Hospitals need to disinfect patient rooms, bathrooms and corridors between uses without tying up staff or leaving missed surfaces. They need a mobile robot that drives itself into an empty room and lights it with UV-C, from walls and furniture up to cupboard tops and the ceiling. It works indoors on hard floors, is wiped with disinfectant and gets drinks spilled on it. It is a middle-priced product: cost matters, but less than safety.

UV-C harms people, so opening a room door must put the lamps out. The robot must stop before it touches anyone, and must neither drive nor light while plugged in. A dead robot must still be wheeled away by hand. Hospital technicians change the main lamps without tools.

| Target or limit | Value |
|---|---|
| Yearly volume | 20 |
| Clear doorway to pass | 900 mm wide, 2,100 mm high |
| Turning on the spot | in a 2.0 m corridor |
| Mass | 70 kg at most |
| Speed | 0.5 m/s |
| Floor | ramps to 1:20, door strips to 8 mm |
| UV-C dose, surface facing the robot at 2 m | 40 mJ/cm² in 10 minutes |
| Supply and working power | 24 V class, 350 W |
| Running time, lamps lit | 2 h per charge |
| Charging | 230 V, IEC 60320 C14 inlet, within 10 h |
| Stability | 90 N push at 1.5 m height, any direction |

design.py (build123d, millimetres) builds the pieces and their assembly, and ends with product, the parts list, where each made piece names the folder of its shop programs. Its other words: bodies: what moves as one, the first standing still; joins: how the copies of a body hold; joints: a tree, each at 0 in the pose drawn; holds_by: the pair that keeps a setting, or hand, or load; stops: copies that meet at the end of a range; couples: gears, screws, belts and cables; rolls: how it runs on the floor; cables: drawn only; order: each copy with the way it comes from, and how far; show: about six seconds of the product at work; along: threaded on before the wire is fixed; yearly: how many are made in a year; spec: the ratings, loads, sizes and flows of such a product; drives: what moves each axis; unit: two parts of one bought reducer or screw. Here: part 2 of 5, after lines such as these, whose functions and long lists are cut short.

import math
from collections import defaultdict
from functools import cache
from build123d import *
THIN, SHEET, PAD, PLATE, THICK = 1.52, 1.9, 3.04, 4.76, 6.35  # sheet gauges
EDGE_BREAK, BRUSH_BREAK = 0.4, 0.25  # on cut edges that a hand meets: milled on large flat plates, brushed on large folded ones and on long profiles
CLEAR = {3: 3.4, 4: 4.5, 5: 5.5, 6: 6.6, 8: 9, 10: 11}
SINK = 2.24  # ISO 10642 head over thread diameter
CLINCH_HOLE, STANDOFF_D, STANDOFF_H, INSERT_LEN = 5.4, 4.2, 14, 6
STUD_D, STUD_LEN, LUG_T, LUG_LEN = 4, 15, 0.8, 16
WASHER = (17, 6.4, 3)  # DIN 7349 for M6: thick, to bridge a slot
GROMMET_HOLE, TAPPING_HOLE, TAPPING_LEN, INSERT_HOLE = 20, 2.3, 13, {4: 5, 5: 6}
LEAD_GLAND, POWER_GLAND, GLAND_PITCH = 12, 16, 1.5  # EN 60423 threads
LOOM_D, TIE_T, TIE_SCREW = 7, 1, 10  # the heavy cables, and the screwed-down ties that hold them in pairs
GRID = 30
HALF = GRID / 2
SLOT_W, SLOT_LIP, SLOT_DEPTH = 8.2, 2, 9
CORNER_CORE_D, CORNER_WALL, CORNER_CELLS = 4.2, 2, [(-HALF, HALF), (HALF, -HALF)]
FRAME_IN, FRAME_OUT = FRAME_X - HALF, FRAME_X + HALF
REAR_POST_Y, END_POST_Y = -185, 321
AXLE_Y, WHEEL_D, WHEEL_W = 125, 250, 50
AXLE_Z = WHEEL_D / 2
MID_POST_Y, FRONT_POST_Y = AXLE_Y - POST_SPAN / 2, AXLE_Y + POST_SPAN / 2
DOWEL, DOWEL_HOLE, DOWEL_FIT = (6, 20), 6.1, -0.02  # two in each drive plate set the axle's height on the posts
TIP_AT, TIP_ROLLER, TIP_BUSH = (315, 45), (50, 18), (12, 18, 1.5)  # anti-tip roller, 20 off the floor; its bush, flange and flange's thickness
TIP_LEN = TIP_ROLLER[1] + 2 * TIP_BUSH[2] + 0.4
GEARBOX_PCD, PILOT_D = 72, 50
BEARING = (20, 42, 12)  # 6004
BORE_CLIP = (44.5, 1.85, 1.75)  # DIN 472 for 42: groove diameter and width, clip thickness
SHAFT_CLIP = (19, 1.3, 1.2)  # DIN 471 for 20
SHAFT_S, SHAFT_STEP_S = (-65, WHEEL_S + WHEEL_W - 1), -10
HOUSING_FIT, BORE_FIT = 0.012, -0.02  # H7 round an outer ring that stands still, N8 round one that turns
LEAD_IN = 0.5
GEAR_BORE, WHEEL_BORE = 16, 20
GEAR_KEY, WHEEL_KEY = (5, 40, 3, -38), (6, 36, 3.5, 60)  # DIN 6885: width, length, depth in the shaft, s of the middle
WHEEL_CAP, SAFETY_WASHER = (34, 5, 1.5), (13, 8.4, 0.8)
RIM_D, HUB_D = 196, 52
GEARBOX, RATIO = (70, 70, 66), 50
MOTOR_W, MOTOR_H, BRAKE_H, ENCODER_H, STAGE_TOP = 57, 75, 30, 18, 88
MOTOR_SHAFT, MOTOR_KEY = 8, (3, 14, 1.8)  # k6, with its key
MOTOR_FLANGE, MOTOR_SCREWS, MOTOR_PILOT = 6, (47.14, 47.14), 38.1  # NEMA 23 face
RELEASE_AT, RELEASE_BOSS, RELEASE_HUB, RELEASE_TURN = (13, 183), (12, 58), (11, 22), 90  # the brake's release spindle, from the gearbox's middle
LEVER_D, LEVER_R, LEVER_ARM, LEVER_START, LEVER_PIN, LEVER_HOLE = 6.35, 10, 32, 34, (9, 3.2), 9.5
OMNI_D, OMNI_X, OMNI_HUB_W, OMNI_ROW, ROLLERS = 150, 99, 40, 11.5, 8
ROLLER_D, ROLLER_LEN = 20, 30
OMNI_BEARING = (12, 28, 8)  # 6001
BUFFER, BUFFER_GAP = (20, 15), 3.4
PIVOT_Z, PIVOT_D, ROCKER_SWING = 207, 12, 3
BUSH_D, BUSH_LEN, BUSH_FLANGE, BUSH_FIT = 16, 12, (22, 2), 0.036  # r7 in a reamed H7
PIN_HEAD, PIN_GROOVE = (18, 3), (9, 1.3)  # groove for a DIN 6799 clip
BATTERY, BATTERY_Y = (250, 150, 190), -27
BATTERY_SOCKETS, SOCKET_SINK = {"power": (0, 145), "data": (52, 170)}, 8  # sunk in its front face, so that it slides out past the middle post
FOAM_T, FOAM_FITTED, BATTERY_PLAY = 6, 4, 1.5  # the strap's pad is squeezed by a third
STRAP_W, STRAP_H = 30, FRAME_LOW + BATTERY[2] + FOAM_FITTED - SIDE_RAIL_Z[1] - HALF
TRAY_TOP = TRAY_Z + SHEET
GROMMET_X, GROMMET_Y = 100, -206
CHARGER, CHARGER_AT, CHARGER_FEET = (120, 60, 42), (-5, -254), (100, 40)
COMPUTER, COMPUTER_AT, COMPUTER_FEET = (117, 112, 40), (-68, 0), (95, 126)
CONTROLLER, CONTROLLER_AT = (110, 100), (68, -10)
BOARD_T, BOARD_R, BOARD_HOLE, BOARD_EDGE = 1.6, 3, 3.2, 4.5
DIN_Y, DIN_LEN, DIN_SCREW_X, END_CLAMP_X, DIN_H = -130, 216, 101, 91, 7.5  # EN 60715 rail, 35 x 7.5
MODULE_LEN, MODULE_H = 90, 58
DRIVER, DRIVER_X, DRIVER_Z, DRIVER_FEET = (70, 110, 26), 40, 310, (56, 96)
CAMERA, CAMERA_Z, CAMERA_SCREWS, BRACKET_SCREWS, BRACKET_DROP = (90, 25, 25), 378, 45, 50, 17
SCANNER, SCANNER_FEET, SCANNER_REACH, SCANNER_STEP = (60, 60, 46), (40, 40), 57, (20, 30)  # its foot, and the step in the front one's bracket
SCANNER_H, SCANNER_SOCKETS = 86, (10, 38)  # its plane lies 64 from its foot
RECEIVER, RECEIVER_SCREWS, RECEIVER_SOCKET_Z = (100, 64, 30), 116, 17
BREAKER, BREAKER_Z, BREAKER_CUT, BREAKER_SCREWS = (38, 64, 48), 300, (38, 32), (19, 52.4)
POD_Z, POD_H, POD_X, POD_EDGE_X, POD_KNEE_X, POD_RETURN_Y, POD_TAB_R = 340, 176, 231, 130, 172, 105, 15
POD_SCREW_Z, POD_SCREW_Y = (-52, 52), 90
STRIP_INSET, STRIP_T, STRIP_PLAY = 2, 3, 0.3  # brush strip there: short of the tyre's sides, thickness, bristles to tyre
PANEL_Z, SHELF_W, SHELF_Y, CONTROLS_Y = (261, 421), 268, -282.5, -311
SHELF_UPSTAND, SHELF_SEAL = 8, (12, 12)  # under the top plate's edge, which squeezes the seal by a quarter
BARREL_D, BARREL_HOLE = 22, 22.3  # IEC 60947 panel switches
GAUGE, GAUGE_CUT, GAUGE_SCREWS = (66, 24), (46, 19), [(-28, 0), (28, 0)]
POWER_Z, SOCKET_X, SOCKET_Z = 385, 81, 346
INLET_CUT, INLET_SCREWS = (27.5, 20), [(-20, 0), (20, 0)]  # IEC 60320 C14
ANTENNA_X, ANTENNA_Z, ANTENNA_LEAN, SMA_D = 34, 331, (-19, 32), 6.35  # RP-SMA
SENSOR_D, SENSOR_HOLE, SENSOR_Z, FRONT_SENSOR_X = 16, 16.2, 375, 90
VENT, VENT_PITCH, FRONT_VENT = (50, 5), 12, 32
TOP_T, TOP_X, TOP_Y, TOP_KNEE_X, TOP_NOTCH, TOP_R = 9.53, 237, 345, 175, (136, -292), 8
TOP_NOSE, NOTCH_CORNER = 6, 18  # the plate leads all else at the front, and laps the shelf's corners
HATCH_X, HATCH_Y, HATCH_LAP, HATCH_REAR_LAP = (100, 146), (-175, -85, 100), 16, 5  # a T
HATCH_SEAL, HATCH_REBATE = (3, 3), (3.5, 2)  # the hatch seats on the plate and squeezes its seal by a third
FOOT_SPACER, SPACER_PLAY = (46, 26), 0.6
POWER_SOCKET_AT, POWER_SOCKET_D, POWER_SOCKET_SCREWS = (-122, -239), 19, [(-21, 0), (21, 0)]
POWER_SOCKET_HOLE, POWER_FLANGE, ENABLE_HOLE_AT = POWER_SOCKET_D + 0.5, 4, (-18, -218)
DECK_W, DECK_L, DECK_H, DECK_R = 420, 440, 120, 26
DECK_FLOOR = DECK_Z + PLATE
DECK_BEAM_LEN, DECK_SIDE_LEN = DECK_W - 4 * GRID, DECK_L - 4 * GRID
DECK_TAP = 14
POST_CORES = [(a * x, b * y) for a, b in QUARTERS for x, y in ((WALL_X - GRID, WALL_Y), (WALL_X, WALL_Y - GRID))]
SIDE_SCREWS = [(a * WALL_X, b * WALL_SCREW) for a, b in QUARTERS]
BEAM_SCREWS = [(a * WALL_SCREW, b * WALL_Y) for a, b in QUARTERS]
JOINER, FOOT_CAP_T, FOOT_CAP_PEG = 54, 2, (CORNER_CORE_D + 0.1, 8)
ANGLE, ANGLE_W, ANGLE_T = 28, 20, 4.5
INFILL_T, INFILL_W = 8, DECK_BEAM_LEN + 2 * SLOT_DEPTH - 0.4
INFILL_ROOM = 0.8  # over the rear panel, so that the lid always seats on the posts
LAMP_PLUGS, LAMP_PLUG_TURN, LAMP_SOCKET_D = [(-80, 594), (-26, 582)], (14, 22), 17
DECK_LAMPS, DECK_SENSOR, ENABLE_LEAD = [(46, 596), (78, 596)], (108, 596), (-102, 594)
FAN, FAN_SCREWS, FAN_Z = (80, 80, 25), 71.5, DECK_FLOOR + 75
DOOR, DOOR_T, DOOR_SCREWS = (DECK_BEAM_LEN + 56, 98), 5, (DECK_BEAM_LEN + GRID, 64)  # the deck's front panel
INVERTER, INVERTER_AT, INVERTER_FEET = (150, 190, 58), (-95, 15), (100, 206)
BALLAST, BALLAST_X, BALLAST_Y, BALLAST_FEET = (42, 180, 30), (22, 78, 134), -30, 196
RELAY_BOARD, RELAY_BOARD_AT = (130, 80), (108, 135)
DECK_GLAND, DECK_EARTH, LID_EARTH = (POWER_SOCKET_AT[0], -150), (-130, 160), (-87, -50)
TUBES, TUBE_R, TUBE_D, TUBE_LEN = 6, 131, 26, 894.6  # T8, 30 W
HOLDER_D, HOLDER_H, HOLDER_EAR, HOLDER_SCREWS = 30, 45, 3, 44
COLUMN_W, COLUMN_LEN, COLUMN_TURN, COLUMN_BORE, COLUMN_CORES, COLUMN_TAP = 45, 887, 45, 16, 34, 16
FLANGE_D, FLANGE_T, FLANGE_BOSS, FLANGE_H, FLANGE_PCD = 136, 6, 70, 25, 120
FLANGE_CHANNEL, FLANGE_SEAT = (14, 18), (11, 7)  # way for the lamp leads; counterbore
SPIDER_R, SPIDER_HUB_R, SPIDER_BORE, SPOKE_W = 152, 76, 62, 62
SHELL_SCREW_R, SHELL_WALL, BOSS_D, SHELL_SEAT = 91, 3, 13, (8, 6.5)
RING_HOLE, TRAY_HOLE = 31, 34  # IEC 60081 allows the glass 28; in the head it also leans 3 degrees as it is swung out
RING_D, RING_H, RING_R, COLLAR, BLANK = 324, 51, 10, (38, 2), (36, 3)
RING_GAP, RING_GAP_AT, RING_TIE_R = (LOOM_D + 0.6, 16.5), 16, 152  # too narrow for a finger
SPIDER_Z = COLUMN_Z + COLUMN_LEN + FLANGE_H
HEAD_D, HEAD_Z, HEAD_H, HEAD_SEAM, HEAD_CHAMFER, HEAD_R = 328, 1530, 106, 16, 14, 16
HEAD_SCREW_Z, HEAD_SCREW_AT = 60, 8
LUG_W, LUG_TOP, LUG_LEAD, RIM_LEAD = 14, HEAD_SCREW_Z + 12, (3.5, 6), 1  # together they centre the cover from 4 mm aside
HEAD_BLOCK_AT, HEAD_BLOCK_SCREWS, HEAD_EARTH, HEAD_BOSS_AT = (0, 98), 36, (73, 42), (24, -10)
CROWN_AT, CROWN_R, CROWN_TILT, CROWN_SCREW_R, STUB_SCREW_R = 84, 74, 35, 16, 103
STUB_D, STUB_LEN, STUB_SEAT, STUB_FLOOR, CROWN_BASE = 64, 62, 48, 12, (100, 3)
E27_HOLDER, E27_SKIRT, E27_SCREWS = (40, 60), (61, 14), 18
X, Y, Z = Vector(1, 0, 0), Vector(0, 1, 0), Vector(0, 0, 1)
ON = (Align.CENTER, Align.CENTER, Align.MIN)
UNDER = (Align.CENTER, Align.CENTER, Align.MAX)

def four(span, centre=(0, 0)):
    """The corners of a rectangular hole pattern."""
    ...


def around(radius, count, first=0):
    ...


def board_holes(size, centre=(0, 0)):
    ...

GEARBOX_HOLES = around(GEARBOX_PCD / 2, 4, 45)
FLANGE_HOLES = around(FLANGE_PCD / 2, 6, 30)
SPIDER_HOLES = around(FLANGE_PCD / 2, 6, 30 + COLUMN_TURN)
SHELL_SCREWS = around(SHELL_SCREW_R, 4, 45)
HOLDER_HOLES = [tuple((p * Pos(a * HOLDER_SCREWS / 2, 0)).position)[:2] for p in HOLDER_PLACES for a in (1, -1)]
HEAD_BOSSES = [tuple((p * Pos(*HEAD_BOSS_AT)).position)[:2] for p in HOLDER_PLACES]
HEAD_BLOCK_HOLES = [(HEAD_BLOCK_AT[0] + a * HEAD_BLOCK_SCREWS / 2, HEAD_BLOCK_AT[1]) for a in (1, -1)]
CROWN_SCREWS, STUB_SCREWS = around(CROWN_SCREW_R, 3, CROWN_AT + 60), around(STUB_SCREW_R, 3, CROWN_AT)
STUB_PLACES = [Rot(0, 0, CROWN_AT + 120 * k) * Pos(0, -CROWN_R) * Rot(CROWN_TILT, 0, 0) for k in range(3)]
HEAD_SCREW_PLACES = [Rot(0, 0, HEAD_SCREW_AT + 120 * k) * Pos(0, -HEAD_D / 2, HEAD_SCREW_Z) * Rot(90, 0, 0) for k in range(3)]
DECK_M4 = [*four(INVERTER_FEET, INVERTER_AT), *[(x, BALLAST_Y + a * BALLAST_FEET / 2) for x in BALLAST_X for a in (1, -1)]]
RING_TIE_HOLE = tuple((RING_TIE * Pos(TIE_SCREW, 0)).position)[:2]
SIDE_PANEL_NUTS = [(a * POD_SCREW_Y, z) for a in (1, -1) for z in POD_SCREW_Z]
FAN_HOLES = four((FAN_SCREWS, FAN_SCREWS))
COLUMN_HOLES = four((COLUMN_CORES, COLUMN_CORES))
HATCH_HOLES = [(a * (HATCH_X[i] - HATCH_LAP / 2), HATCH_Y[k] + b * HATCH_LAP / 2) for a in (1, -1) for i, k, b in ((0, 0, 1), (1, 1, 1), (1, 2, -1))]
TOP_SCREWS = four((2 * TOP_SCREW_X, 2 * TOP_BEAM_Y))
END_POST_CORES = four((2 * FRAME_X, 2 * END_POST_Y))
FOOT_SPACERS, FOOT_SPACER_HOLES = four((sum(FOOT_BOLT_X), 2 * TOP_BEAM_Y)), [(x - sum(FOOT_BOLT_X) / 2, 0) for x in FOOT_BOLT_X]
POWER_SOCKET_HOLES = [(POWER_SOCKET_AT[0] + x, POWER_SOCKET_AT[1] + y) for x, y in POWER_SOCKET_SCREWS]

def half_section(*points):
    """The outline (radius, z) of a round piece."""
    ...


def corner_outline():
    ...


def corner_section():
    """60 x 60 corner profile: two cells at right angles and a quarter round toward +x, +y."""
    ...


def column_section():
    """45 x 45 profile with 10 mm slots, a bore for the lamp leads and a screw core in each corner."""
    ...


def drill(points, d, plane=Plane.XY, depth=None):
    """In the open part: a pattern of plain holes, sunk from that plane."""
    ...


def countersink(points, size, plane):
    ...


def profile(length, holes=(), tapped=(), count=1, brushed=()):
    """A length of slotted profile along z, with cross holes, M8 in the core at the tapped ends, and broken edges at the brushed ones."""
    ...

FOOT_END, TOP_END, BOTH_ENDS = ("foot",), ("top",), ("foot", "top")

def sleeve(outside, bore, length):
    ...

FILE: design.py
def make_side_panel():
    """Closes the recess between two corner covers."""
    with BuildPart() as panel:
        with BuildSketch():
            RectangleRounded(2 * FRONT_POST_Y + GRID, POD_H, 3)
            with Locations((0, -25)):
                with GridLocations(0, VENT_PITCH, 1, 5):
                    SlotOverall(*VENT, mode=Mode.SUBTRACT)
        extrude(amount=SHEET)
        chamfer(panel.faces().filter_by(Plane.XY).edges(), EDGE_BREAK)
        drill([(a * FRONT_POST_Y, z) for a in (1, -1) for z in POD_SCREW_Z], CLEAR[5])
        drill(SIDE_PANEL_NUTS, CLINCH_HOLE)
        drill([(0, SENSOR_Z - POD_Z)], SENSOR_HOLE)
    return panel.part


def hatch_outline(inset=0, rear_inset=0):
    (narrow, wide), (rear, step, front) = HATCH_X, HATCH_Y
    right = [(narrow - inset, rear + rear_inset), (narrow - inset, step + inset), (wide - inset, step + inset), (wide - inset, front - inset)]
    with BuildSketch() as outline:
        Polygon(*right, *[(-x, y) for x, y in right[::-1]], align=None)
        fillet(outline.vertices(), TOP_R)
    return outline.sketch


def hatch_window(margin=0):
    return hatch_outline(HATCH_LAP - margin, HATCH_REAR_LAP - margin)


def make_top_plate():
    (x, y), shoulder = TOP_NOTCH, TOP_Y - TOP_X + TOP_KNEE_X
    right = [(x - NOTCH_CORNER, y), (x, y - NOTCH_CORNER), (x, -TOP_Y), (TOP_KNEE_X, -TOP_Y), (TOP_X, -shoulder), (TOP_X, shoulder), (TOP_KNEE_X - TOP_NOSE, TOP_Y + TOP_NOSE)]
    with BuildPart() as plate:
        with BuildSketch() as outline:
            Polygon(*right, *[(-x, y) for x, y in right[::-1]], align=None)
            fillet(outline.vertices(), TOP_R)
            add(hatch_window(), mode=Mode.SUBTRACT)
            with Locations(*FOOT_SPACERS):
                SlotOverall(FOOT_SPACER[0] + SPACER_PLAY, FOOT_SPACER[1] + SPACER_PLAY, mode=Mode.SUBTRACT)
        extrude(amount=TOP_T)
        extrude(Pos(0, 0, TOP_T) * hatch_window(HATCH_REBATE[0]), HATCH_REBATE[1], dir=-Z, mode=Mode.SUBTRACT)
        countersink(END_POST_CORES, 8, Plane.XY.offset(TOP_T))
        countersink(TOP_SCREWS, 5, Plane.XY.offset(TOP_T))
        drill(HATCH_HOLES, INSERT_HOLE[4])
        drill([POWER_SOCKET_AT], POWER_SOCKET_HOLE)
        drill(POWER_SOCKET_HOLES, TAPPING_HOLE)
        drill([ENABLE_HOLE_AT], LEAD_GLAND)  # tapped for a gland
    return plate.part


def make_hatch():
    """Opens over the switchgear, the computer and the controller board."""
    with BuildPart() as hatch:
        extrude(hatch_outline(), SHEET)
        drill(HATCH_HOLES, CLEAR[4])
    return hatch.part


def make_hatch_seal():
    """A strip stuck into the rebate round the top plate's window."""
    with BuildPart() as seal:
        extrude(hatch_window(HATCH_SEAL[0]), HATCH_SEAL[1])
        extrude(hatch_window(), HATCH_SEAL[1], mode=Mode.SUBTRACT)
    return seal.part


def make_shelf_seal():
    """A strip stuck on the shelf against its upstand; its ends turn under the top plate's corners to meet the end posts."""
    width, high = SHELF_SEAL
    knee, front, mitre = FRAME_IN - NOTCH_CORNER, SHELF_Y - width, width * math.tan(math.radians(22.5))
    right = [(knee, front), (FRAME_IN, front - NOTCH_CORNER), (FRAME_IN, SHELF_Y - NOTCH_CORNER + mitre), (knee + mitre, SHELF_Y)]
    with BuildPart() as seal:
        with BuildSketch():
            Polygon(*right, *[(-u, v) for u, v in right[::-1]], align=None)
        extrude(amount=high, dir=Z)
    return seal.part


def make_foot_spacer():
    """Lies in a window of the plastic top plate, so that a bridge's bolts clamp metal only."""
    with BuildPart() as spacer:
        with BuildSketch():
            SlotOverall(*FOOT_SPACER)
        extrude(amount=TOP_T)
        drill(FOOT_SPACER_HOLES, CLEAR[6])
    return spacer.part


# ================================================================ bridges and deck
def make_bridge_rail():
    return profile(DECK_L, count=2)


def make_bridge_foot():
    with BuildPart() as foot:
        extrude(corner_section(), 2 * GRID)
    return foot.part


def make_bridge_joiner():
    with BuildPart() as joiner:
        with BuildSketch():
            RectangleRounded(JOINER, JOINER, 4)
        extrude(amount=PLATE)
        drill(four((GRID, GRID)), CLEAR[6])
    return joiner.part


def make_deck_post():
    with BuildPart() as post:
        extrude(corner_section(), DECK_H)
        for end in (Plane.XY.offset(DECK_H), Plane.YX):
            drill(CORNER_CELLS, 5, end, DECK_TAP)
    return post.part


def make_deck_side():
    return profile(DECK_SIDE_LEN, count=4, brushed=BOTH_ENDS)


def make_deck_rear_beam():
    return profile(DECK_BEAM_LEN, count=2)


def make_deck_front_beam():
    return profile(DECK_BEAM_LEN)


def make_deck_floor():
    with BuildPart() as floor:
        with BuildSketch():
            RectangleRounded(DECK_W, DECK_L, GRID)
            with Locations((10, -160)):  # the fan's air leaves here
                with GridLocations(VENT[0] + VENT_PITCH, VENT_PITCH, 3, 4):
                    SlotOverall(*VENT, mode=Mode.SUBTRACT)
            with Locations(INVERTER_AT):  # the units' bases close these windows and give off their heat through them
                RectangleRounded(INVERTER[0] - 24, INVERTER[1] - 16, 8, mode=Mode.SUBTRACT)
            with Locations(*[(x, BALLAST_Y) for x in BALLAST_X]):
                RectangleRounded(BALLAST[0] - 10, BALLAST[1] - 16, 8, mode=Mode.SUBTRACT)
        extrude(amount=PLATE)
        chamfer(floor.faces().filter_by(Plane.XY).edges(), EDGE_BREAK)
        countersink([(y, x) for x, y in POST_CORES + SIDE_SCREWS + BEAM_SCREWS], 5, Plane.YX)
        drill(DECK_M4, 4)
        drill([DECK_EARTH], STUD_D)
        drill(board_holes(RELAY_BOARD, RELAY_BOARD_AT), STANDOFF_D)
        drill([DECK_GLAND], POWER_GLAND + 0.3)
    return floor.part


def make_deck_lid():
    with BuildPart() as lid:
        with BuildSketch():
            RectangleRounded(DECK_W, DECK_L, DECK_R)
        extrude(amount=PLATE)
        chamfer(lid.faces().filter_by(Plane.XY).edges(), EDGE_BREAK)
        countersink(POST_CORES + SIDE_SCREWS, 5, Plane.XY.offset(PLATE))
        drill(SPIDER_HOLES, CLEAR[6])
        drill(SHELL_SCREWS, CLEAR[5])  # room for the tips of the ring's screws
        drill([RING_TIE_HOLE], 4)
        drill([LID_EARTH], STUD_D)
    return lid.part


def make_deck_rear_panel():
    """Stands in the slots of two posts and the rear beam; y is the height over the deck's floor."""
    foot = 2 * GRID - SLOT_DEPTH
    with BuildPart() as panel:
        with BuildSketch():
            with Locations((0, foot)):
                Rectangle(INFILL_W, DECK_H - foot - INFILL_ROOM, align=(Align.CENTER, Align.MIN))
        extrude(amount=INFILL_T)
        with Locations((0, -DECK_FLOOR)):
            drill(LAMP_PLUGS, LAMP_SOCKET_D + 0.2)
            drill([*DECK_LAMPS, DECK_SENSOR], SENSOR_HOLE)
            drill([ENABLE_LEAD], LEAD_GLAND)  # tapped for a gland
    return panel.part


def make_deck_front_panel():
    """Screwed on from outside, with the fan behind its grille: it opens on the lamps' fuse, the ballasts and the inverter."""
    with BuildPart() as panel:
        with BuildSketch():
            RectangleRounded(*DOOR, 3)
            for y, length in ((0, 74), (14, 68), (-14, 68), (28, 46), (-28, 46)):
                with Locations((0, y)):
                    SlotOverall(length, 8, mode=Mode.SUBTRACT)
        extrude(amount=DOOR_T)
        drill(FAN_HOLES, CLEAR[4])
        drill(four(DOOR_SCREWS), CLEAR[5])
    return panel.part


# ================================================================ tower
def make_column():
    with BuildPart() as column:
        extrude(column_section(), COLUMN_LEN)
        for end in (Plane.XY.offset(COLUMN_LEN), Plane.YX):
            drill(COLUMN_HOLES, 6, end, COLUMN_TAP)
    return column.part


def make_column_flange():
    """The lamp leads enter by the channel and turn up into the column."""
    with BuildPart() as flange:
        Cylinder(FLANGE_D / 2, FLANGE_T, align=ON)
        Cylinder(FLANGE_BOSS / 2, FLANGE_H, align=ON)
        chamfer(flange.edges().filter_by(GeomType.CIRCLE).group_by(Axis.Z)[-1], LEAD_IN)
        Hole(COLUMN_BORE / 2)
        with Locations((0, -FLANGE_BOSS / 2, FLANGE_H - FLANGE_CHANNEL[1])):
            Box(FLANGE_CHANNEL[0], FLANGE_BOSS, FLANGE_H, align=ON, mode=Mode.SUBTRACT)
        with Locations(Plane.YX):
            with GridLocations(COLUMN_CORES, COLUMN_CORES, 2, 2):
                CounterBoreHole(CLEAR[6] / 2, FLANGE_SEAT[0] / 2, FLANGE_SEAT[1])
        drill(FLANGE_HOLES, CLEAR[6])
    return flange.part


def make_socket_plate():
    """One below and one above, cut alike, so that each tube's holders are in line."""
    with BuildPart() as plate:
        with BuildSketch() as outline:
            Circle(SPIDER_HUB_R)
            with PolarLocations(SPIDER_R / 2, TUBES, 90):
                Rectangle(SPIDER_R, SPOKE_W)
            fillet(outline.vertices().filter_by(lambda v: math.hypot(v.X, v.Y) > SPIDER_R), 12)
        extrude(amount=PLATE)
        drill(around(TUBE_R, TUBES), HOLDER_D + 1)
        drill([(0, 0)], SPIDER_BORE)
        drill(SPIDER_HOLES, CLEAR[6])
        drill(SHELL_SCREWS + HEAD_BOSSES, 4)
        drill([HEAD_EARTH], STUD_D)
        drill(HOLDER_HOLES + HEAD_BLOCK_HOLES, 3)
    return plate.part


def dish(d, height, edge, rounded=False):
    """The half section of a shell with its floor on z = 0 and a chamfered or rounded edge."""
    with BuildSketch(Plane.XZ) as section:
        Polygon((0, 0), (d / 2, 0), (d / 2, height), (d / 2 - SHELL_WALL, height), (d / 2 - SHELL_WALL, SHELL_WALL), (0, SHELL_WALL), align=None)
        blend, inner = (fillet, edge - SHELL_WALL) if rounded else (chamfer, edge - 2 * SHELL_WALL / 3)
        blend(section.vertices().sort_by_distance((d / 2, 0))[0], edge)
        blend(section.vertices().sort_by_distance((d / 2 - SHELL_WALL, SHELL_WALL))[0], inner)
    return section.sketch


def tower_openings(bosses, height, tube_hole):
    """In the open shell: its screw bosses, and the ways for the tubes and the column."""
    with Locations(*bosses):
        Cylinder(BOSS_D / 2, height, align=ON)
    drill(bosses, CLEAR[4])
    drill(bosses, SHELL_SEAT[0], Plane.XY.offset(SHELL_SEAT[1]), SHELL_SEAT[1])
    drill(around(TUBE_R, TUBES), tube_hole)
    Box(COLUMN_W + 1, COLUMN_W + 1, 4 * SHELL_WALL, rotation=(0, 0, COLUMN_TURN), mode=Mode.SUBTRACT)


def make_lower_ring():
    """Drawn on its back: z = 0 is its top face. Twelve places; six hold tubes and six are blanked."""
    with BuildPart() as ring:
        revolve(dish(RING_D, RING_H, RING_R, rounded=True), Axis.Z)
        for first, (d, high) in ((0, COLLAR), (180 / TUBES, BLANK)):
            with Locations(*around(TUBE_R, TUBES, first)):
                Cylinder(d / 2, high, align=UNDER)
        chamfer(ring.edges().group_by(Axis.Z)[0], 1)
        tower_openings(SHELL_SCREWS, RING_H - PLATE, RING_HOLE)
        with BuildSketch(Plane(Rot(0, 0, -RING_GAP_AT) * Pos(0, -RING_D / 2 - 1) * Rot(90, 0, 0))):  # the two lamp cables come in here
            with Locations((0, RING_H)):
                SlotOverall(2 * RING_GAP[1], RING_GAP[0], rotation=90)
        extrude(amount=-3 * SHELL_WALL, mode=Mode.SUBTRACT)
    return ring.part


def make_head_tray():
    lip, floor = HEAD_D / 2 - SHELL_WALL - 0.3, HEAD_D / 2 - HEAD_CHAMFER - 2  # a point at radius r and height r - floor lies within the sloping wall
    outer, inner = lip - 0.1, lip - INSERT_LEN - 0.9
    with BuildPart() as tray:
        revolve(dish(HEAD_D, HEAD_SEAM, HEAD_CHAMFER), Axis.Z)
        revolve(half_section((lip - 2, lip - 2 - floor), (lip + 1, lip + 1 - floor), (lip + 1, HEAD_SEAM), (lip, HEAD_SEAM), (lip, HEAD_SEAM + 6),
                             (lip - 0.8, HEAD_SEAM + 8), (lip - 2, HEAD_SEAM + 8)), Axis.Z)  # centres the cover
        for k, place in enumerate(HEAD_SCREW_PLACES):  # lugs for the cover's screws, whose sloping tops lead it on
            with BuildSketch(Plane.XZ.rotated((0, 0, HEAD_SCREW_AT + 120 * k - 90))):
                Polygon((inner, inner - floor), (outer, outer - floor), (outer, LUG_TOP - LUG_LEAD[1]), (outer - LUG_LEAD[0], LUG_TOP), (inner, LUG_TOP), align=None)
            extrude(amount=LUG_W / 2, both=True)
            drill([(0, 0)], INSERT_HOLE[4], Plane(place), 14)
        tower_openings(HEAD_BOSSES, SPIDER_Z - HEAD_Z, TRAY_HOLE)  # near the rim, which carries the cover
    return tray.part


def make_head_cover():
    """Drawn on its back: z = 0 is its top face."""
    back = Pos(0, 0, HEAD_H) * Rot(0, 180, 0)
    with BuildPart() as cover:
        revolve(dish(HEAD_D, HEAD_H - HEAD_SEAM, HEAD_R, rounded=True), Axis.Z)
        chamfer(cover.edges().filter_by(GeomType.CIRCLE).group_by(Axis.Z)[-1].sort_by(SortBy.RADIUS)[0], RIM_LEAD)
        Cylinder(CROWN_SCREW_R + 8, 11, align=ON)  # takes the crown's inserts
        with PolarLocations(HEAD_D / 4, 6, -CROWN_AT):  # ribs
            with Locations((0, 0, 1)):
                Box(HEAD_D / 2 - 24, SHELL_WALL, 10, align=ON)
        with Locations(*[(-x, y) for x, y in STUB_SCREWS]):
            Cylinder(BOSS_D / 2, 2 * SHELL_WALL, align=ON)
            Hole(CLEAR[4] / 2)
        drill([(-x, y) for x, y in CROWN_SCREWS], INSERT_HOLE[5])
        drill([(-x, y) for x, y in around(CROWN_R, 3, CROWN_AT)], 30)  # for the crown's leads
        for place in HEAD_SCREW_PLACES:
            drill([(0, 0)], CLEAR[4], Plane(back * place).offset(1), 3 * SHELL_WALL)
    return cover.part


def make_crown_hub():
    with BuildPart() as hub:
        Cylinder(CROWN_BASE[0] / 2, CROWN_BASE[1], align=ON)
        with Locations(*[p * Pos(0, 0, STUB_LEN) for p in STUB_PLACES]):
            Cylinder(STUB_D / 2, 2 * STUB_LEN - 30, align=UNDER)
            Cylinder(E27_HOLDER[0] / 2 + 0.3, STUB_LEN - STUB_SEAT, align=UNDER, mode=Mode.SUBTRACT)
        with Locations(*[p * Pos(0, 0, STUB_SEAT - STUB_FLOOR) for p in STUB_PLACES]):  # hollow under the holder's seat
            Cylinder(STUB_D / 2 - 4, 2 * STUB_LEN, align=UNDER, mode=Mode.SUBTRACT)
        split(bisect_by=Plane.XY)
        with Locations(*STUB_SCREWS):  # each stub's toe is screwed down from inside the head
            Cylinder(5.5, 30, align=ON)
            Cylinder(INSERT_HOLE[4] / 2, INSERT_LEN + 3, align=ON, mode=Mode.SUBTRACT)
        for place in STUB_PLACES:
            seat = Plane(place).offset(STUB_SEAT)
            drill([(0, 0)], 9, seat, STUB_FLOOR + 1)
            drill([(a * E27_SCREWS / 2, 0) for a in (1, -1)], TAPPING_HOLE, seat, STUB_FLOOR + 1)
        drill(CROWN_SCREWS, CLEAR[5])
    return hub.part


# ================================================================ circuit boards, bare
def board(size):
    with BuildPart() as laminate:
        with BuildSketch():
            RectangleRounded(*size, BOARD_R)
        extrude(amount=BOARD_T)
        drill(board_holes(size), BOARD_HOLE)
    return laminate.part


def make_controller_board():
    return board(CONTROLLER)


def make_relay_board():
    return board(RELAY_BOARD)


# ================================================================ standard parts
SOCKET_AF = {3: 2.5, 4: 3, 5: 4, 6: 5, 8: 6}
NUT_AF = {3: 5.5, 4: 7, 6: 10, 8: 13, 10: 16}


def hexagon(across_flats, height, z=0, mode=Mode.ADD):
    """In the open part: a hexagonal prism from z upward."""
    with BuildSketch(Plane.XY.offset(z)) as outline:
        RegularPolygon(across_flats / 2, 6, major_radius=False)
    extrude(outline.sketch, height, mode=mode)


def screw(size, length, head, socket):
    """head: its outline from the shank to the top; socket: across flats and depth."""
    r, tip = size / 2, min(0.12 * size, 0.6)
    with BuildPart() as part:
        revolve(half_section((0, -length), (r - tip, -length), (r, tip - length), *head, (0, head[-1][1])), Axis.Z)
        hexagon(socket[0], -socket[1], head[-1][1], Mode.SUBTRACT)
    return part.part


def make_cap_screw(size, length):
    r = {3: 5.5, 4: 7, 5: 8.5, 6: 10, 8: 13}[size] / 2
    return screw(size, length, [(size / 2, 0), (r, 0), (r, 0.9 * size), (r - 0.1 * size, size)], (SOCKET_AF[size], 0.55 * size))


def make_button_screw(size, length):
    r, k = {3: 5.7, 4: 7.6, 5: 9.5, 6: 10.5}[size] / 2, 0.55 * size
    return screw(size, length, [(size / 2, 0), (r, 0), (r, 0.15 * k), (0.9 * r, 0.4 * k), (0.7 * r, 0.75 * k), (0.42 * r, k)], (0.6 * size, 0.6 * k))


def make_countersunk_screw(size, length):
    return screw(size, length, [(size / 2, (1 - SINK) * size / 2), (SINK * size / 2, 0)], (0.6 * size, 0.44 * size))


def make_tapping_screw():
    with BuildPart() as part:
        revolve(half_section((0, -TAPPING_LEN), (0.3, -TAPPING_LEN), (1.45, 2.3 - TAPPING_LEN), (1.45, 0), (2.75, 0), (2.75, 1.4), (1.8, 2.4), (0, 2.4)), Axis.Z)
        with Locations((0, 0, 1.2)):
            for turn in (0, 90):
                Box(3, 0.7, 2, rotation=(0, 0, turn), align=ON, mode=Mode.SUBTRACT)
    return part.part


def nut(size, across_flats, height, collar=0):
    with BuildPart() as part:
        hexagon(across_flats, height)
        if collar:
            Cylinder(0.45 * across_flats, height + collar, align=ON)
        Hole(size / 2)
    return part.part


def make_nut(size):
    return nut(size, NUT_AF[size], 0.8 * size)


def make_lock_nut(size):
    return nut(size, NUT_AF[size], *{3: (2.4, 1.6), 4: (3.2, 1.8), 6: (5.2, 1.8), 8: (6.8, 2.4), 10: (8.4, 3)}[size])


def make_panel_nut(size):
    return nut(size, *{BARREL_D: (25, 3), LAMP_SOCKET_D: (21, 3), SENSOR_D: (19, 3), SMA_D: (8, 2)}[size])


def make_gland_nut():
    return nut(POWER_GLAND, 19, 2.8)


GLANDS = {LEAD_GLAND: (15, 16.7, 22, 6.6), POWER_GLAND: (19, 21.2, 25, 10)}  # across flats, cap, height, bore


def make_cable_gland(size):
    across_flats, cap, high, bore = GLANDS[size]
    with BuildPart() as gland:
        revolve(half_section((0, -8), (size / 2, -8), (size / 2, 5.5), (cap / 2, 5.5), (cap / 2, high - 5), (size / 2, high), (0, high)), Axis.Z)
        hexagon(across_flats, 3.5)
        Hole(bore / 2)
    return gland.part


def make_cord_grip():
    """A cable tie with a screw eye, drawn round two cables that run along y, one above the other."""
    with BuildPart() as grip:
        with BuildSketch(Plane.XZ):
            with Locations((0, LOOM_D + TIE_T)):
                SlotOverall(2 * (LOOM_D + TIE_T), LOOM_D + 2 * TIE_T, rotation=90)
            Rectangle(TIE_SCREW, 2, align=Align.MIN)
            with Locations((0, LOOM_D + TIE_T)):
                SlotOverall(2 * LOOM_D, LOOM_D, rotation=90, mode=Mode.SUBTRACT)
        extrude(amount=2.3, both=True)
        with Locations((TIE_SCREW, 0)):
            Cylinder(4.5, 2, align=ON)
            Hole(CLEAR[4] / 2)
    return grip.part


def make_safety_washer():
    return sleeve(*SAFETY_WASHER)


def make_washer():
    return sleeve(*WASHER)


def make_slot_nut(size):
    """z = 0 is the profile's face; the slot runs along x. Its sprung ball presses on the slot's floor, so it stays where it is put."""
    with BuildPart() as part:
        with BuildSketch(Plane.YZ.offset(-9)):
            Polygon((0, -0.5), (0, -6.5), (4.5, -6.5), (6.75, -4.2), (6.75, -SLOT_LIP), (3.9, -SLOT_LIP), (3.9, -0.5), align=None)
            mirror(about=Plane.YZ)
        extrude(amount=15, dir=X)
        Hole(size / 2)
        with Locations((-6, 0, 2.6 - SLOT_DEPTH)):
            Sphere(2.6)
    return part.part


def make_dowel():
    with BuildPart() as dowel:
        Cylinder(DOWEL[0] / 2, DOWEL[1], align=ON)
        chamfer(dowel.edges().filter_by(GeomType.CIRCLE), DOWEL[0] / 10)
    return dowel.part


def make_foot_cap():
    """Closes the end of a corner profile; its two pegs go into the cores, toward -z. It is the same on both sides of its diagonal."""
    with BuildPart() as cap:
        extrude(corner_outline(), FOOT_CAP_T)
        with Locations(*CORNER_CELLS):
            Cylinder(FOOT_CAP_PEG[0] / 2, FOOT_CAP_PEG[1], align=UNDER)  # with crush ribs, drawn as they sit
    return cap.part


def make_clinch_nut():
    with BuildPart() as part:
        Cylinder(7.9 / 2, 2, align=ON)
        Cylinder(CLINCH_HOLE / 2, 0.9, align=UNDER)
        Hole(2)
    return part.part


def make_standoff():
    return sleeve(STANDOFF_D, 3, STANDOFF_H)

def make_earth_stud():
    with BuildPart() as stud:
        Cylinder(STUD_D / 2, STUD_LEN, align=ON)
        chamfer(stud.edges().sort_by(Axis.Z)[-1], 0.5)
    return stud.part


def make_toothed_washer():
    with BuildPart() as washer:
        add(sleeve(8, 4.3, LUG_T))
        with PolarLocations(4, 10):
            Box(1.8, 0.7, 3 * LUG_T, mode=Mode.SUBTRACT)
    return washer.part


def make_earth_lug():
    """Its crimp points along x."""
    with BuildPart() as lug:
        Cylinder(4, LUG_T, align=ON)
        Box(LUG_LEN - 2, 3, LUG_T, align=(Align.MIN, Align.CENTER, Align.MIN))
        with Locations((LUG_LEN, 0, 2)):
            Cylinder(1.9, 9, rotation=(0, -90, 0), align=ON)
        drill([(0, 0)], 4.3)
    return lug.part


def make_insert(size):
    with BuildPart() as part:
        Cylinder(INSERT_HOLE[size] / 2, INSERT_LEN, align=UNDER)
        Hole(size / 2)
    return part.part


def make_inner_ring(bearing):
    return sleeve({BEARING: 27, OMNI_BEARING: 17.1}[bearing], bearing[0], bearing[2])


def make_outer_ring(bearing):
    return sleeve(bearing[1], {BEARING: 27.6, OMNI_BEARING: 17.7}[bearing], bearing[2])


def circlip(outside, inside, t, gap):
    with BuildPart() as clip:
        Cylinder(outside / 2, t, align=ON)
        Hole(inside / 2)
        with Locations((0, -outside / 2)):
            Box(gap, outside, 3 * t, mode=Mode.SUBTRACT)
    return clip.part


def make_bore_circlip():
    return circlip(BORE_CLIP[0], 37, BORE_CLIP[2], 11)


def make_shaft_circlip():
    return circlip(24.2, SHAFT_CLIP[0], SHAFT_CLIP[2], 2)


def make_e_clip():
    return circlip(18.5, PIN_GROOVE[0], 1.1, 7.6)


def make_key(key):
    with BuildPart() as part:
        with BuildSketch():
            SlotOverall(key[1], key[0])
        extrude(amount=key[0])
    return part.part


def make_flanged_bush():
    with BuildPart() as bush:
        Cylinder(BUSH_FLANGE[0] / 2, BUSH_FLANGE[1], align=ON)
        Cylinder((BUSH_D + BUSH_FIT) / 2, BUSH_LEN - BUSH_FLANGE[1], align=UNDER)
        Hole(PIVOT_D / 2 + 0.01)
    return bush.part


def make_buffer():
    with BuildPart() as buffer:
        Cylinder(BUFFER[0] / 2, BUFFER[1], align=ON)
        Cylinder(3, 7, align=UNDER)
    return buffer.part


def make_angle_bracket():
    """Die-cast gusset: one leg on z = 0 toward +y, the other on y = 0."""
    with BuildPart() as bracket:
        with BuildSketch(Plane.YZ):
            Polygon((0, 0), (ANGLE, 0), (ANGLE, ANGLE_T), (ANGLE_T, ANGLE), (0, ANGLE), align=None)
        extrude(amount=ANGLE_W / 2, both=True)
        with Locations((0, ANGLE_T, ANGLE_T)):
            Box(ANGLE_W - 6, ANGLE, ANGLE, align=(Align.CENTER, Align.MIN, Align.MIN), mode=Mode.SUBTRACT)
        drill([(0, HALF)], CLEAR[6])
        drill([(0, HALF)], CLEAR[6], Plane.XZ)
    return bracket.part


def make_grommet():
    r, bore, t = GROMMET_HOLE / 2, 5.5, SHEET
    with BuildPart() as grommet:
        revolve(half_section((bore, -2), (r + 0.8, -2), (r + 1.2, 0), (r, 0), (r, t), (r + 2, t), (r + 2, t + 2), (bore, t + 2)), Axis.Z)
    return grommet.part


# ================================================================ bought wheels and gearmotors
def keyed_bore(bore, key):
    """In the open part: a bore along z with its DIN 6885 keyway toward +y."""
    Hole(bore / 2)
    Box(key[0] + 0.03, bore / 2 + key[0] - key[2] + 0.3, 400, align=(Align.CENTER, Align.MIN, Align.CENTER), mode=Mode.SUBTRACT)


def make_wheel_centre():
    rim, hub, w = RIM_D / 2, HUB_D / 2, WHEEL_W
    with BuildPart() as centre:
        revolve(half_section((0, 0), (hub, 0), (hub + 2, w / 2 - 3), (rim - 8, w / 2 - 3), (rim - 5, 0), (rim, 0), (rim, w), (rim - 5, w), (rim - 8, w / 2 + 3),
                             (hub + 2, w / 2 + 3), (hub, w), (0, w)), Axis.Z)
        with Locations((0, 0, w / 2)):
            with PolarLocations((rim + hub) / 2 - 3, 6):
                Box(rim - hub, 6, w - 8)
            with PolarLocations((rim + hub) / 2, 6, 30):
                Hole(13)
        keyed_bore(WHEEL_BORE, WHEEL_KEY)
    return centre.part


def make_wheel_tread():
    with BuildPart() as tread:
        Cylinder(WHEEL_D / 2, WHEEL_W, align=ON)
        fillet(tread.edges().filter_by(GeomType.CIRCLE), 8)
        Hole(RIM_D / 2)
    return tread.part


ROLLER_PLACES = [Rot(0, 0, (k + row / 2) * 360 / ROLLERS) * Pos((OMNI_D - ROLLER_D) / 2, 0, (2 * row - 1) * OMNI_ROW) * Rot(90, 0, 0) for row in (0, 1) for k in range(ROLLERS)]


def make_omni_hub():
    with BuildPart() as hub:
        with Locations((0, 0, OMNI_ROW), (0, 0, -OMNI_ROW)):
            Cylinder(OMNI_D / 2 - 4, 8)
        with Locations(*ROLLER_PLACES):
            Box(ROLLER_D + 2, ROLLER_D, ROLLER_LEN + 0.6, mode=Mode.SUBTRACT)
            Cylinder(2, ROLLER_LEN + 2)
        with PolarLocations(38, ROLLERS):
            Hole(9)
        Cylinder(20, OMNI_HUB_W)
        Hole(OMNI_BEARING[1] / 2 - 2)
        with Locations(*[(0, 0, a * (OMNI_HUB_W - OMNI_BEARING[2]) / 2) for a in (1, -1)]):
            Cylinder((OMNI_BEARING[1] + BORE_FIT) / 2, OMNI_BEARING[2], mode=Mode.SUBTRACT)
    return hub.part


def make_omni_roller():
    half, r = ROLLER_LEN / 2, OMNI_D / 2
    end = math.sqrt(r * r - half * half) - r + ROLLER_D / 2
    with BuildPart() as roller:
        with BuildSketch(Plane.XZ):
            with BuildLine():
                Polyline((end, half), (2.03, half), (2.03, -half), (end, -half))
                ThreePointArc((end, -half), (ROLLER_D / 2, 0), (end, half))
            make_face()
        revolve(axis=Axis.Z)
    return roller.part


def make_brush_strip():
    """Stuck on a front cover over the tyre; its origin is the wheel's middle. The bristles are cut to the tyre's round shoulders."""
    with BuildPart() as tyre:
        Cylinder(WHEEL_D / 2 + STRIP_PLAY, WHEEL_W + 2 * STRIP_PLAY, rotation=(0, 90, 0))
        fillet(tyre.edges().filter_by(GeomType.CIRCLE), 8 + STRIP_PLAY)
    with BuildPart() as strip:
        with Locations((0, POD_RETURN_Y - AXLE_Y, POD_Z - POD_H / 2 + 16 - AXLE_Z)):
            Box(WHEEL_W - 2 * STRIP_INSET, STRIP_T, 28, align=(Align.CENTER, Align.MAX, Align.MAX))
        add(tyre.part, mode=Mode.SUBTRACT)
    return strip.part


def make_tip_roller():
    with BuildPart() as roller:
        Cylinder(TIP_ROLLER[0] / 2, TIP_ROLLER[1])
        fillet(roller.edges().filter_by(GeomType.CIRCLE), 4)
        Hole(TIP_BUSH[0] / 2 + 0.05)
    return roller.part


def make_tip_bush():
    """The two flanged halves that the roller turns on; its bolt clamps them."""
    d, flange, t = TIP_BUSH
    with BuildPart() as bush:
        Cylinder(d / 2, TIP_LEN)
        with Locations(*[(0, 0, a * (TIP_LEN - t) / 2) for a in (1, -1)]):
            Cylinder(flange / 2, t)
        Hole(4.1)
    return bush.part


# Gearbox and motor share one origin, where the motor's axis (z) meets the wheel's (x, outward)
MOTOR_TOP = STAGE_TOP + MOTOR_H
BRAKE_TOP = MOTOR_TOP + BRAKE_H
LEAD_Z = (MOTOR_TOP - 10, MOTOR_TOP + BRAKE_H / 2, BRAKE_TOP + ENCODER_H / 2)  # motor, brake, encoder
LEAD_X = -MOTOR_W / 2 - 4
GEARBOX_FACE = Plane(X * GEARBOX[2] / 2, Y, X)


def lead_socket(z):
    with Locations((LEAD_X, 0, z)):
        Box(14, 16, 11, align=(Align.MIN, Align.CENTER, Align.CENTER))


def make_gearbox_case():
    with BuildPart() as case:
        Box(GEARBOX[2], *GEARBOX[:2])
        chamfer(case.edges().filter_by(Axis.X), 4)
        Cylinder(30, STAGE_TOP, align=ON)
        with Locations((0, 0, STAGE_TOP)):
            Box(60, 60, 8, align=UNDER)
        with Locations(GEARBOX_FACE.offset(-GEARBOX[2])):  # cap over the hollow shaft's free end
            Cylinder(20, 3, align=UNDER)
        drill([(0, 0)], 30.1, GEARBOX_FACE, GEARBOX[2])
        drill([(0, 0)], PILOT_D, GEARBOX_FACE, 4)
        drill(GEARBOX_HOLES, 6, GEARBOX_FACE, 14)
        drill([(0, 0)], 52, GEARBOX_FACE.offset(-15.8), 6.4)
        top = Plane.XY.offset(STAGE_TOP)
        drill([(0, 0)], 20.1, top, STAGE_TOP)
        drill([(0, 0)], MOTOR_PILOT, top, 2)
        drill([(0, 0)], 48, top.offset(-29.8), 12.4)
        drill(four(MOTOR_SCREWS), 4, top, 8)
    return case.part


def make_gearbox_output():
    """Hollow shaft, along z = s."""
    with BuildPart() as output:
        with Locations((0, 0, SHAFT_STEP_S - 0.5)):
            Cylinder(15, GEARBOX[2] - 5, align=UNDER)
        with Locations((0, 0, -THICK - 16)):
            Cylinder(25, 6, align=UNDER)  # the bevel wheel
        keyed_bore(GEAR_BORE, GEAR_KEY)
    return output.part


def make_gearbox_input():
    with BuildPart() as shaft:
        revolve(half_section((0, 15.3), (10, 15.3), (10, STAGE_TOP - 42), (23, STAGE_TOP - 42), (23, STAGE_TOP - 30), (10, STAGE_TOP - 30), (10, STAGE_TOP - 3),
                             (0, STAGE_TOP - 3)), Axis.Z)
        with Locations((0, 0, STAGE_TOP - 22)):
            Cylinder(MOTOR_SHAFT / 2 - 0.002, 22, align=ON, mode=Mode.SUBTRACT)
            Box(MOTOR_KEY[0] + 0.03, MOTOR_SHAFT / 2 + 1.4, 22, align=(Align.CENTER, Align.MIN, Align.MIN), mode=Mode.SUBTRACT)
    return shaft.part


def make_motor_stator():
    with BuildPart() as stator:
        with Locations((0, 0, STAGE_TOP)):
            Box(MOTOR_W, MOTOR_W, MOTOR_FLANGE, align=ON)
            Cylinder(MOTOR_W / 2 - 0.5, MOTOR_H, align=ON)
            Cylinder(MOTOR_PILOT / 2 - 0.02, 1.6, align=UNDER)
        drill(four(MOTOR_SCREWS), CLEAR[4])
        lead_socket(LEAD_Z[0])
        Hole(4.05)
        drill([(0, 0)], 29, Plane.XY.offset(MOTOR_TOP - 11), MOTOR_H - 22)
    return stator.part


def make_motor_rotor():
    """With its key, the brake's disc and the encoder's disc."""
    with BuildPart() as rotor:
        for d, low, high in ((MOTOR_SHAFT, STAGE_TOP - 20, BRAKE_TOP + 12), (28, STAGE_TOP + 12, MOTOR_TOP - 12), (40, MOTOR_TOP + 4, MOTOR_TOP + 8), (28, BRAKE_TOP + 7, BRAKE_TOP + 8)):
            with Locations((0, 0, low)):
                Cylinder(d / 2, high - low, align=ON)
        with Locations((0, MOTOR_SHAFT / 2 - MOTOR_KEY[2], STAGE_TOP - 19)):
            Box(MOTOR_KEY[0], MOTOR_KEY[0], MOTOR_KEY[1], align=(Align.CENTER, Align.MIN, Align.MIN))
    return rotor.part


def make_motor_brake():
    with BuildPart() as brake:
        with Locations((0, 0, MOTOR_TOP)):
            Cylinder(28, BRAKE_H, align=ON)
        lead_socket(LEAD_Z[1])
        with Locations((RELEASE_AT[0], 0, RELEASE_AT[1])):
            Box(*RELEASE_BOSS, RELEASE_BOSS[0])
        Hole(5)
        drill([(0, 0)], 42, Plane.XY.offset(MOTOR_TOP + 8.2), 4.4)
        drill([RELEASE_AT], 6.1, Plane.XZ)
    return brake.part


def make_release_spindle():
    """Goes into the brake from either side. In a quarter turn its cam lifts the armature and goes past centre, so it stays released."""
    end = RELEASE_BOSS[1] / 2 + 0.05
    with BuildPart() as spindle:
        revolve(half_section((0, -end - 2), (4.5, -end - 2), (4.5, -end), (3, -end), (3, end), (0, end)), Axis.Z)
        with Locations((0, 0, end)):
            Box(RELEASE_HUB[0], *RELEASE_HUB, align=ON)
        drill([(0, 0)], LEVER_D + 0.1, Plane.XY.offset(end + RELEASE_HUB[1]), end + RELEASE_HUB[1] - LEVER_START)
        drill([(0, LEVER_START + LEVER_PIN[0])], LEVER_PIN[1], Plane.YZ)
    return spindle.part


def make_motor_encoder():
    with BuildPart() as encoder:
        with Locations((0, 0, BRAKE_TOP)):
            Cylinder(22, ENCODER_H, align=ON)
        lead_socket(LEAD_Z[2])
        drill([(0, 0)], 32, Plane.XY.offset(BRAKE_TOP + 14), 14)
    return encoder.part


# ================================================================ bought electrical units
EAR_T, INVERTER_STUDS = 2, (POWER_SOCKET_AT[0] - INVERTER_AT[0], 15 - INVERTER[1] / 2)


def case(size, feet=None, thread=4, radius=4):
    """In the open part: a case standing on z = 0, with tapped holes underneath."""
    with BuildSketch() as outline:
        RectangleRounded(*size[:2], radius)
    extrude(outline.sketch, size[2])
    if feet:
        drill(four(feet[::-1]), thread, Plane.YX, 8)


def ears(feet, width):
    """In the open part: a base plate that stands out at both ends, with its screw holes."""
    Box(width, feet[1] + 12, EAR_T, align=ON)
    drill(four(feet) if feet[0] else [(0, feet[1] / 2), (0, -feet[1] / 2)], CLEAR[4])


def sockets(points, size):
    """In the open part: plug sockets that stand out from a case."""
    with Locations(*points):
        Box(*size)


def make_battery():
    with BuildPart() as battery:
        Box(*BATTERY, align=ON)
        fillet(battery.edges(), 5)
        for name, width in (("power", 36), ("data", 16)):  # Anderson SB50, and the protection board's CAN socket
            with Locations((BATTERY_SOCKETS[name][0], BATTERY[1] / 2, BATTERY_SOCKETS[name][1])):
                Box(width, 2 * SOCKET_SINK, 16, mode=Mode.SUBTRACT)
        with Locations(*[(a * BATTERY[0] / 2, 0, BATTERY[2] - 30) for a in (1, -1)]):  # grips
            Box(40, 90, 28, mode=Mode.SUBTRACT)
    return battery.part


def make_foam_pad():
    with BuildPart() as foam:
        Box(BATTERY[0] - 50, STRAP_W, FOAM_T, align=UNDER)
    return foam.part


def make_charger():
    with BuildPart() as charger:
        case(CHARGER, CHARGER_FEET)
        with Locations((0, 0, CHARGER[2])):
            with GridLocations(0, 8, 1, 6):
                Box(CHARGER[0] - 16, 4, 8, mode=Mode.SUBTRACT)
        sockets([(a * CHARGER[0] / 2, 0, SOCKET_Z - TRAY_TOP) for a in (1, -1)], (4, 22, 14))
    return charger.part


def make_computer():
    with BuildPart() as computer:
        case(COMPUTER, radius=10)
        ears(COMPUTER_FEET, COMPUTER_FEET[0] + 14)
        sockets([(x, a * COMPUTER[1] / 2, 24) for x in (-40, -20, 0, 20, 40) for a in (1, -1)], (14, 4, 12))
    return computer.part


def make_motor_driver():
    with BuildPart() as driver:
        case(DRIVER, DRIVER_FEET)
        sockets([(0, AXLE_Z + z - DRIVER_Z, DRIVER[2]) for z in LEAD_Z], (18, 11, 4))
        sockets([(x, 38, DRIVER[2]) for x in (-20, 0, 20)], (14, 12, 4))
        sockets([(0, DRIVER[1] / 2, DRIVER[2] / 2)], (14, 4, 10))  # its running contact
    return driver.part


def make_din_rail():
    with BuildPart() as rail:
        with BuildSketch(Plane.YZ):
            Polygon((0, 0), (13.5, 0), (13.5, DIN_H - 1), (17.5, DIN_H - 1), (17.5, DIN_H), (12.5, DIN_H), (12.5, 1), (0, 1), align=None)
            mirror(about=Plane.YZ)
        extrude(amount=DIN_LEN / 2, both=True)
        drill([(DIN_SCREW_X, 0), (-DIN_SCREW_X, 0)], CLEAR[4])
    return rail.part


RAIL_CATCH = [(0, 0), (17.5, 0), (17.5, -1), (16.8, -1), (17.8, -4)]


def make_end_clamp():
    with BuildPart() as clamp:
        with BuildSketch(Plane.YZ):
            Polygon(*RAIL_CATCH, (24, -4), (24, 20), (12, 28), (0, 28), align=None)
            mirror(about=Plane.YZ)
        extrude(amount=3, both=True)
    return clamp.part


def rail_module(width, nose=MODULE_H):
    """In the open part: a DIN 43880 case whose back, z = 0, is clipped to the rail."""
    with BuildSketch(Plane.YZ) as side:
        Polygon(*RAIL_CATCH, (MODULE_LEN / 2, -4), (MODULE_LEN / 2, 40), (22.5, 40), (22.5, nose), (0, nose), align=None)
        mirror(about=Plane.YZ)
    extrude(side.sketch, width / 2, both=True)
    with Locations((0, 0, 40)):
        with GridLocations(width / 2, MODULE_LEN - 20, 2, 2):
            Cylinder(min(3.5, width / 6), 6, mode=Mode.SUBTRACT)  # terminal screws


def make_contactor():
    with BuildPart() as contactor:
        rail_module(35.6)
    return contactor.part


def make_terminal_block():
    with BuildPart() as block:
        rail_module(35.6, 44)
    return block.part


def make_precharge_module():
    with BuildPart() as module:
        rail_module(17.5)
    return module.part


def make_supply_relay():
    with BuildPart() as relay:
        rail_module(6.2)
    return relay.part


def make_safety_relay():
    with BuildPart() as relay:
        rail_module(22.5)
    return relay.part


def make_control_supply():
    with BuildPart() as supply:
        rail_module(17.5, 54)
    return supply.part


def make_depth_camera():
    """Its back lies on z = 0."""
    with BuildPart() as camera:
        with BuildSketch():
            SlotOverall(*CAMERA[:2])
        extrude(amount=CAMERA[2])
        drill([(x, 0) for x in (-30, -8, 18, 32)], 9, Plane.XY.offset(CAMERA[2]), 0.6)
        drill([(0, a * CAMERA_SCREWS / 2) for a in (1, -1)], 3, Plane.YX, 6)
    return camera.part


def make_laser_scanner():
    """It looks along y, and 135 degrees to each side. Behind are two M12 sockets: data with supply, and the two safety outputs."""
    with BuildPart() as scanner:
        case(SCANNER, SCANNER_FEET, 3)
        revolve(half_section((0, SCANNER[2]), (28, SCANNER[2]), (23, SCANNER_H - 3), (20, SCANNER_H), (0, SCANNER_H)), Axis.Z)
        with Locations(*[(a * SCANNER_SOCKETS[0], -SCANNER[1] / 2, SCANNER_SOCKETS[1]) for a in (1, -1)]):
            Cylinder(6, 4, rotation=(90, 0, 0))
    return scanner.part


def make_radio_receiver():
    """Its ears lie along x. The antenna's socket is behind, and the socket of its supply and contacts at the right."""
    with BuildPart() as receiver:
        case(RECEIVER)
        Box(RECEIVER_SCREWS + 14, GRID - 4, EAR_T, align=ON)
        drill([(a * RECEIVER_SCREWS / 2, 0) for a in (1, -1)], CLEAR[5])
        sockets([(ANTENNA_X, -RECEIVER[1] / 2, RECEIVER_SOCKET_Z)], (8, 4, 8))
        sockets([(RECEIVER[0] / 2, GROMMET_Y - REAR_POST_Y, RECEIVER_SOCKET_Z)], (4, 13, 16))
    return receiver.part


def make_inverter():
    with BuildPart() as inverter:
        case(INVERTER, radius=3)
        with Locations((0, 0, INVERTER[2])):
            with GridLocations(12, 0, 11, 1):
                Box(6, INVERTER[1], 8, mode=Mode.SUBTRACT)
        ears(INVERTER_FEET, INVERTER_FEET[0] + 20)
        sockets([(*INVERTER_STUDS, INVERTER[2] - 2)], (26, 18, 8))  # the covered battery terminals
        sockets([(a * 30, INVERTER[1] / 2, 36) for a in (1, -1)], (26, 8, 18))
    return inverter.part


def make_ballast():
    with BuildPart() as ballast:
        Box(*BALLAST, align=ON)
        fillet(ballast.edges().filter_by(Axis.Y).group_by(Axis.Z)[-1], 4)
        ears((0, BALLAST_FEET), BALLAST[0] - 6)
        sockets([(0, a * BALLAST[1] / 2, 20) for a in (1, -1)], (24, 4, 10))
    return ballast.part


def make_fan():
    with BuildPart() as fan:
        case(FAN)
        Hole(38)
        Cylinder(16, FAN[2] - 2, align=ON)
        with PolarLocations(0, 2, 45, 180):
            Box(FAN[0], 4, 3, align=ON)
        with Locations((0, 0, FAN[2] / 2 + 1)):
            with PolarLocations(25, 7):
                Box(22, 18, 1.2, rotation=(40, 0, 0))
        drill(four((FAN_SCREWS, FAN_SCREWS)), CLEAR[4])
    return fan.part


def make_fan_filter():
    with BuildPart() as guard:
        case((*FAN[:2], 5))
        with GridLocations(11, 11, 5, 5):
            Box(9, 9, 20, mode=Mode.SUBTRACT)
        drill(four((FAN_SCREWS, FAN_SCREWS)), CLEAR[4])
    return guard.part


# ================================================================ bought panel parts; z = 0 is the panel's outer face
SWITCH_DEPTH, SENSOR_DEPTH = 32, 22


def barrel(d, depth, *front):
    """In the open part: a threaded barrel behind the panel, and the outline that stands before it."""
    revolve(half_section((0, -depth), (d / 2 - 1, -depth), (d / 2 - 1, -13), (d / 2, -13), (d / 2, 0), *front, (0, front[-1][1])), Axis.Z)


def make_breaker():
    """Screwed to the back of the front panel; its rocker lies between two guards."""
    with BuildPart() as breaker:
        with Locations((0, 0, -THIN)):
            Box(*BREAKER, align=UNDER)
        with BuildSketch(Plane.XY.offset(-THIN)):
            RectangleRounded(BREAKER_CUT[0] - 0.6, BREAKER_CUT[1] - 0.6, 1)
        extrude(amount=THIN + 6)
        with Locations(Pos(0, 0, 4) * Rot(7, 0, 0)):
            Box(BREAKER_CUT[0] - 6, 2 * BREAKER_CUT[1], 10, align=ON, mode=Mode.SUBTRACT)
        drill(four(BREAKER_SCREWS), 3, Plane.XY.offset(-THIN), 6)
    return breaker.part


def make_power_button():
    with BuildPart() as button:
        barrel(BARREL_D, SWITCH_DEPTH, (13.5, 0), (13.5, 1), (12, 2.5), (9, 2.5), (9, 1.5), (8, 1.5), (8, 3))
    return button.part


def make_reset_button():
    with BuildPart() as button:
        barrel(BARREL_D, SWITCH_DEPTH, (13.5, 0), (13.5, 5), (12, 7), (10, 7), (10, 9))
    return button.part


def make_selector():
    with BuildPart() as selector:
        barrel(BARREL_D, SWITCH_DEPTH, (13.5, 0), (13.5, 5), (10, 7), (10, 12))
        Box(6, 19, 22, align=ON)
    return selector.part


def make_key_switch():
    with BuildPart() as switch:
        barrel(BARREL_D, SWITCH_DEPTH, (13, 0), (13, 4), (10, 6), (10, 15))
        with Locations((0, 0, 15)):
            Box(8, 2, 12, align=UNDER, mode=Mode.SUBTRACT)
    return switch.part


def make_switch_key():
    """With the spare key that hangs from it."""
    with BuildPart() as key:
        with BuildSketch(Plane.XZ):
            with Locations((0, 20)):
                Rectangle(8, 34)
            with Locations((0, 38)):
                Circle(12)
            with Locations((0, 43)):
                Circle(2.5, mode=Mode.SUBTRACT)
        extrude(amount=1, both=True)
        with Locations(Pos(-8, 0, 34) * Rot(0, 0, 56) * Rot(0, -35, 0)):
            Box(37, 2, 6, align=(Align.MAX, Align.CENTER, Align.CENTER))
    return key.part


def make_stop_switch():
    with BuildPart() as switch:
        barrel(BARREL_D, SWITCH_DEPTH, (13, 0), (13, 5), (10, 7), (10, 13))
        drill([(0, 0)], 12.1, Plane.XY.offset(13), 20)
    return switch.part


def make_stop_mushroom():
    with BuildPart() as mushroom:
        with Locations((0, 0, 17)):
            Cylinder(15, 11, align=ON)
        fillet(mushroom.edges().sort_by(Axis.Z)[-1], 7)
        with Locations((0, 0, -3)):
            Cylinder(6, 21, align=ON)
    return mushroom.part


def make_battery_gauge():
    with BuildPart() as gauge:
        case((*GAUGE, 3), radius=3)
        Box(GAUGE_CUT[0] - 1, GAUGE_CUT[1] - 1, 16, align=UNDER)
        with Locations((0, 0, 3)):
            Box(44, 14, 1, mode=Mode.SUBTRACT)
        drill(GAUGE_SCREWS, CLEAR[3])
    return gauge.part


def make_mains_inlet():
    with BuildPart() as inlet:
        with BuildSketch() as flange:
            Polygon((27, 0), (15, 15), (-15, 15), (-27, 0), (-15, -15), (15, -15), align=None)
            fillet(flange.vertices(), 4)
        extrude(amount=3)
        with BuildSketch():
            RectangleRounded(INLET_CUT[0] - 0.5, INLET_CUT[1] - 0.5, 2)
        extrude(amount=-20)
        with BuildSketch(Plane.XY.offset(3)):
            Polygon((12, -8), (12, 3), (7, 8), (-7, 8), (-12, 3), (-12, -8), align=None)
            with Locations((-7, -2), (7, -2), (0, 2)):
                Rectangle(2, 4, mode=Mode.SUBTRACT)
        extrude(amount=-17, mode=Mode.SUBTRACT)
        drill(INLET_SCREWS, CLEAR[3])
    return inlet.part


def make_plug_switch():
    """Its plunger lies sunk in a collar, where the lid's stud reaches it and a plug doesn't."""
    with BuildPart() as switch:
        barrel(SENSOR_D, SENSOR_DEPTH, (9, 0), (9, 3), (5, 3), (5, 1))
    return switch.part
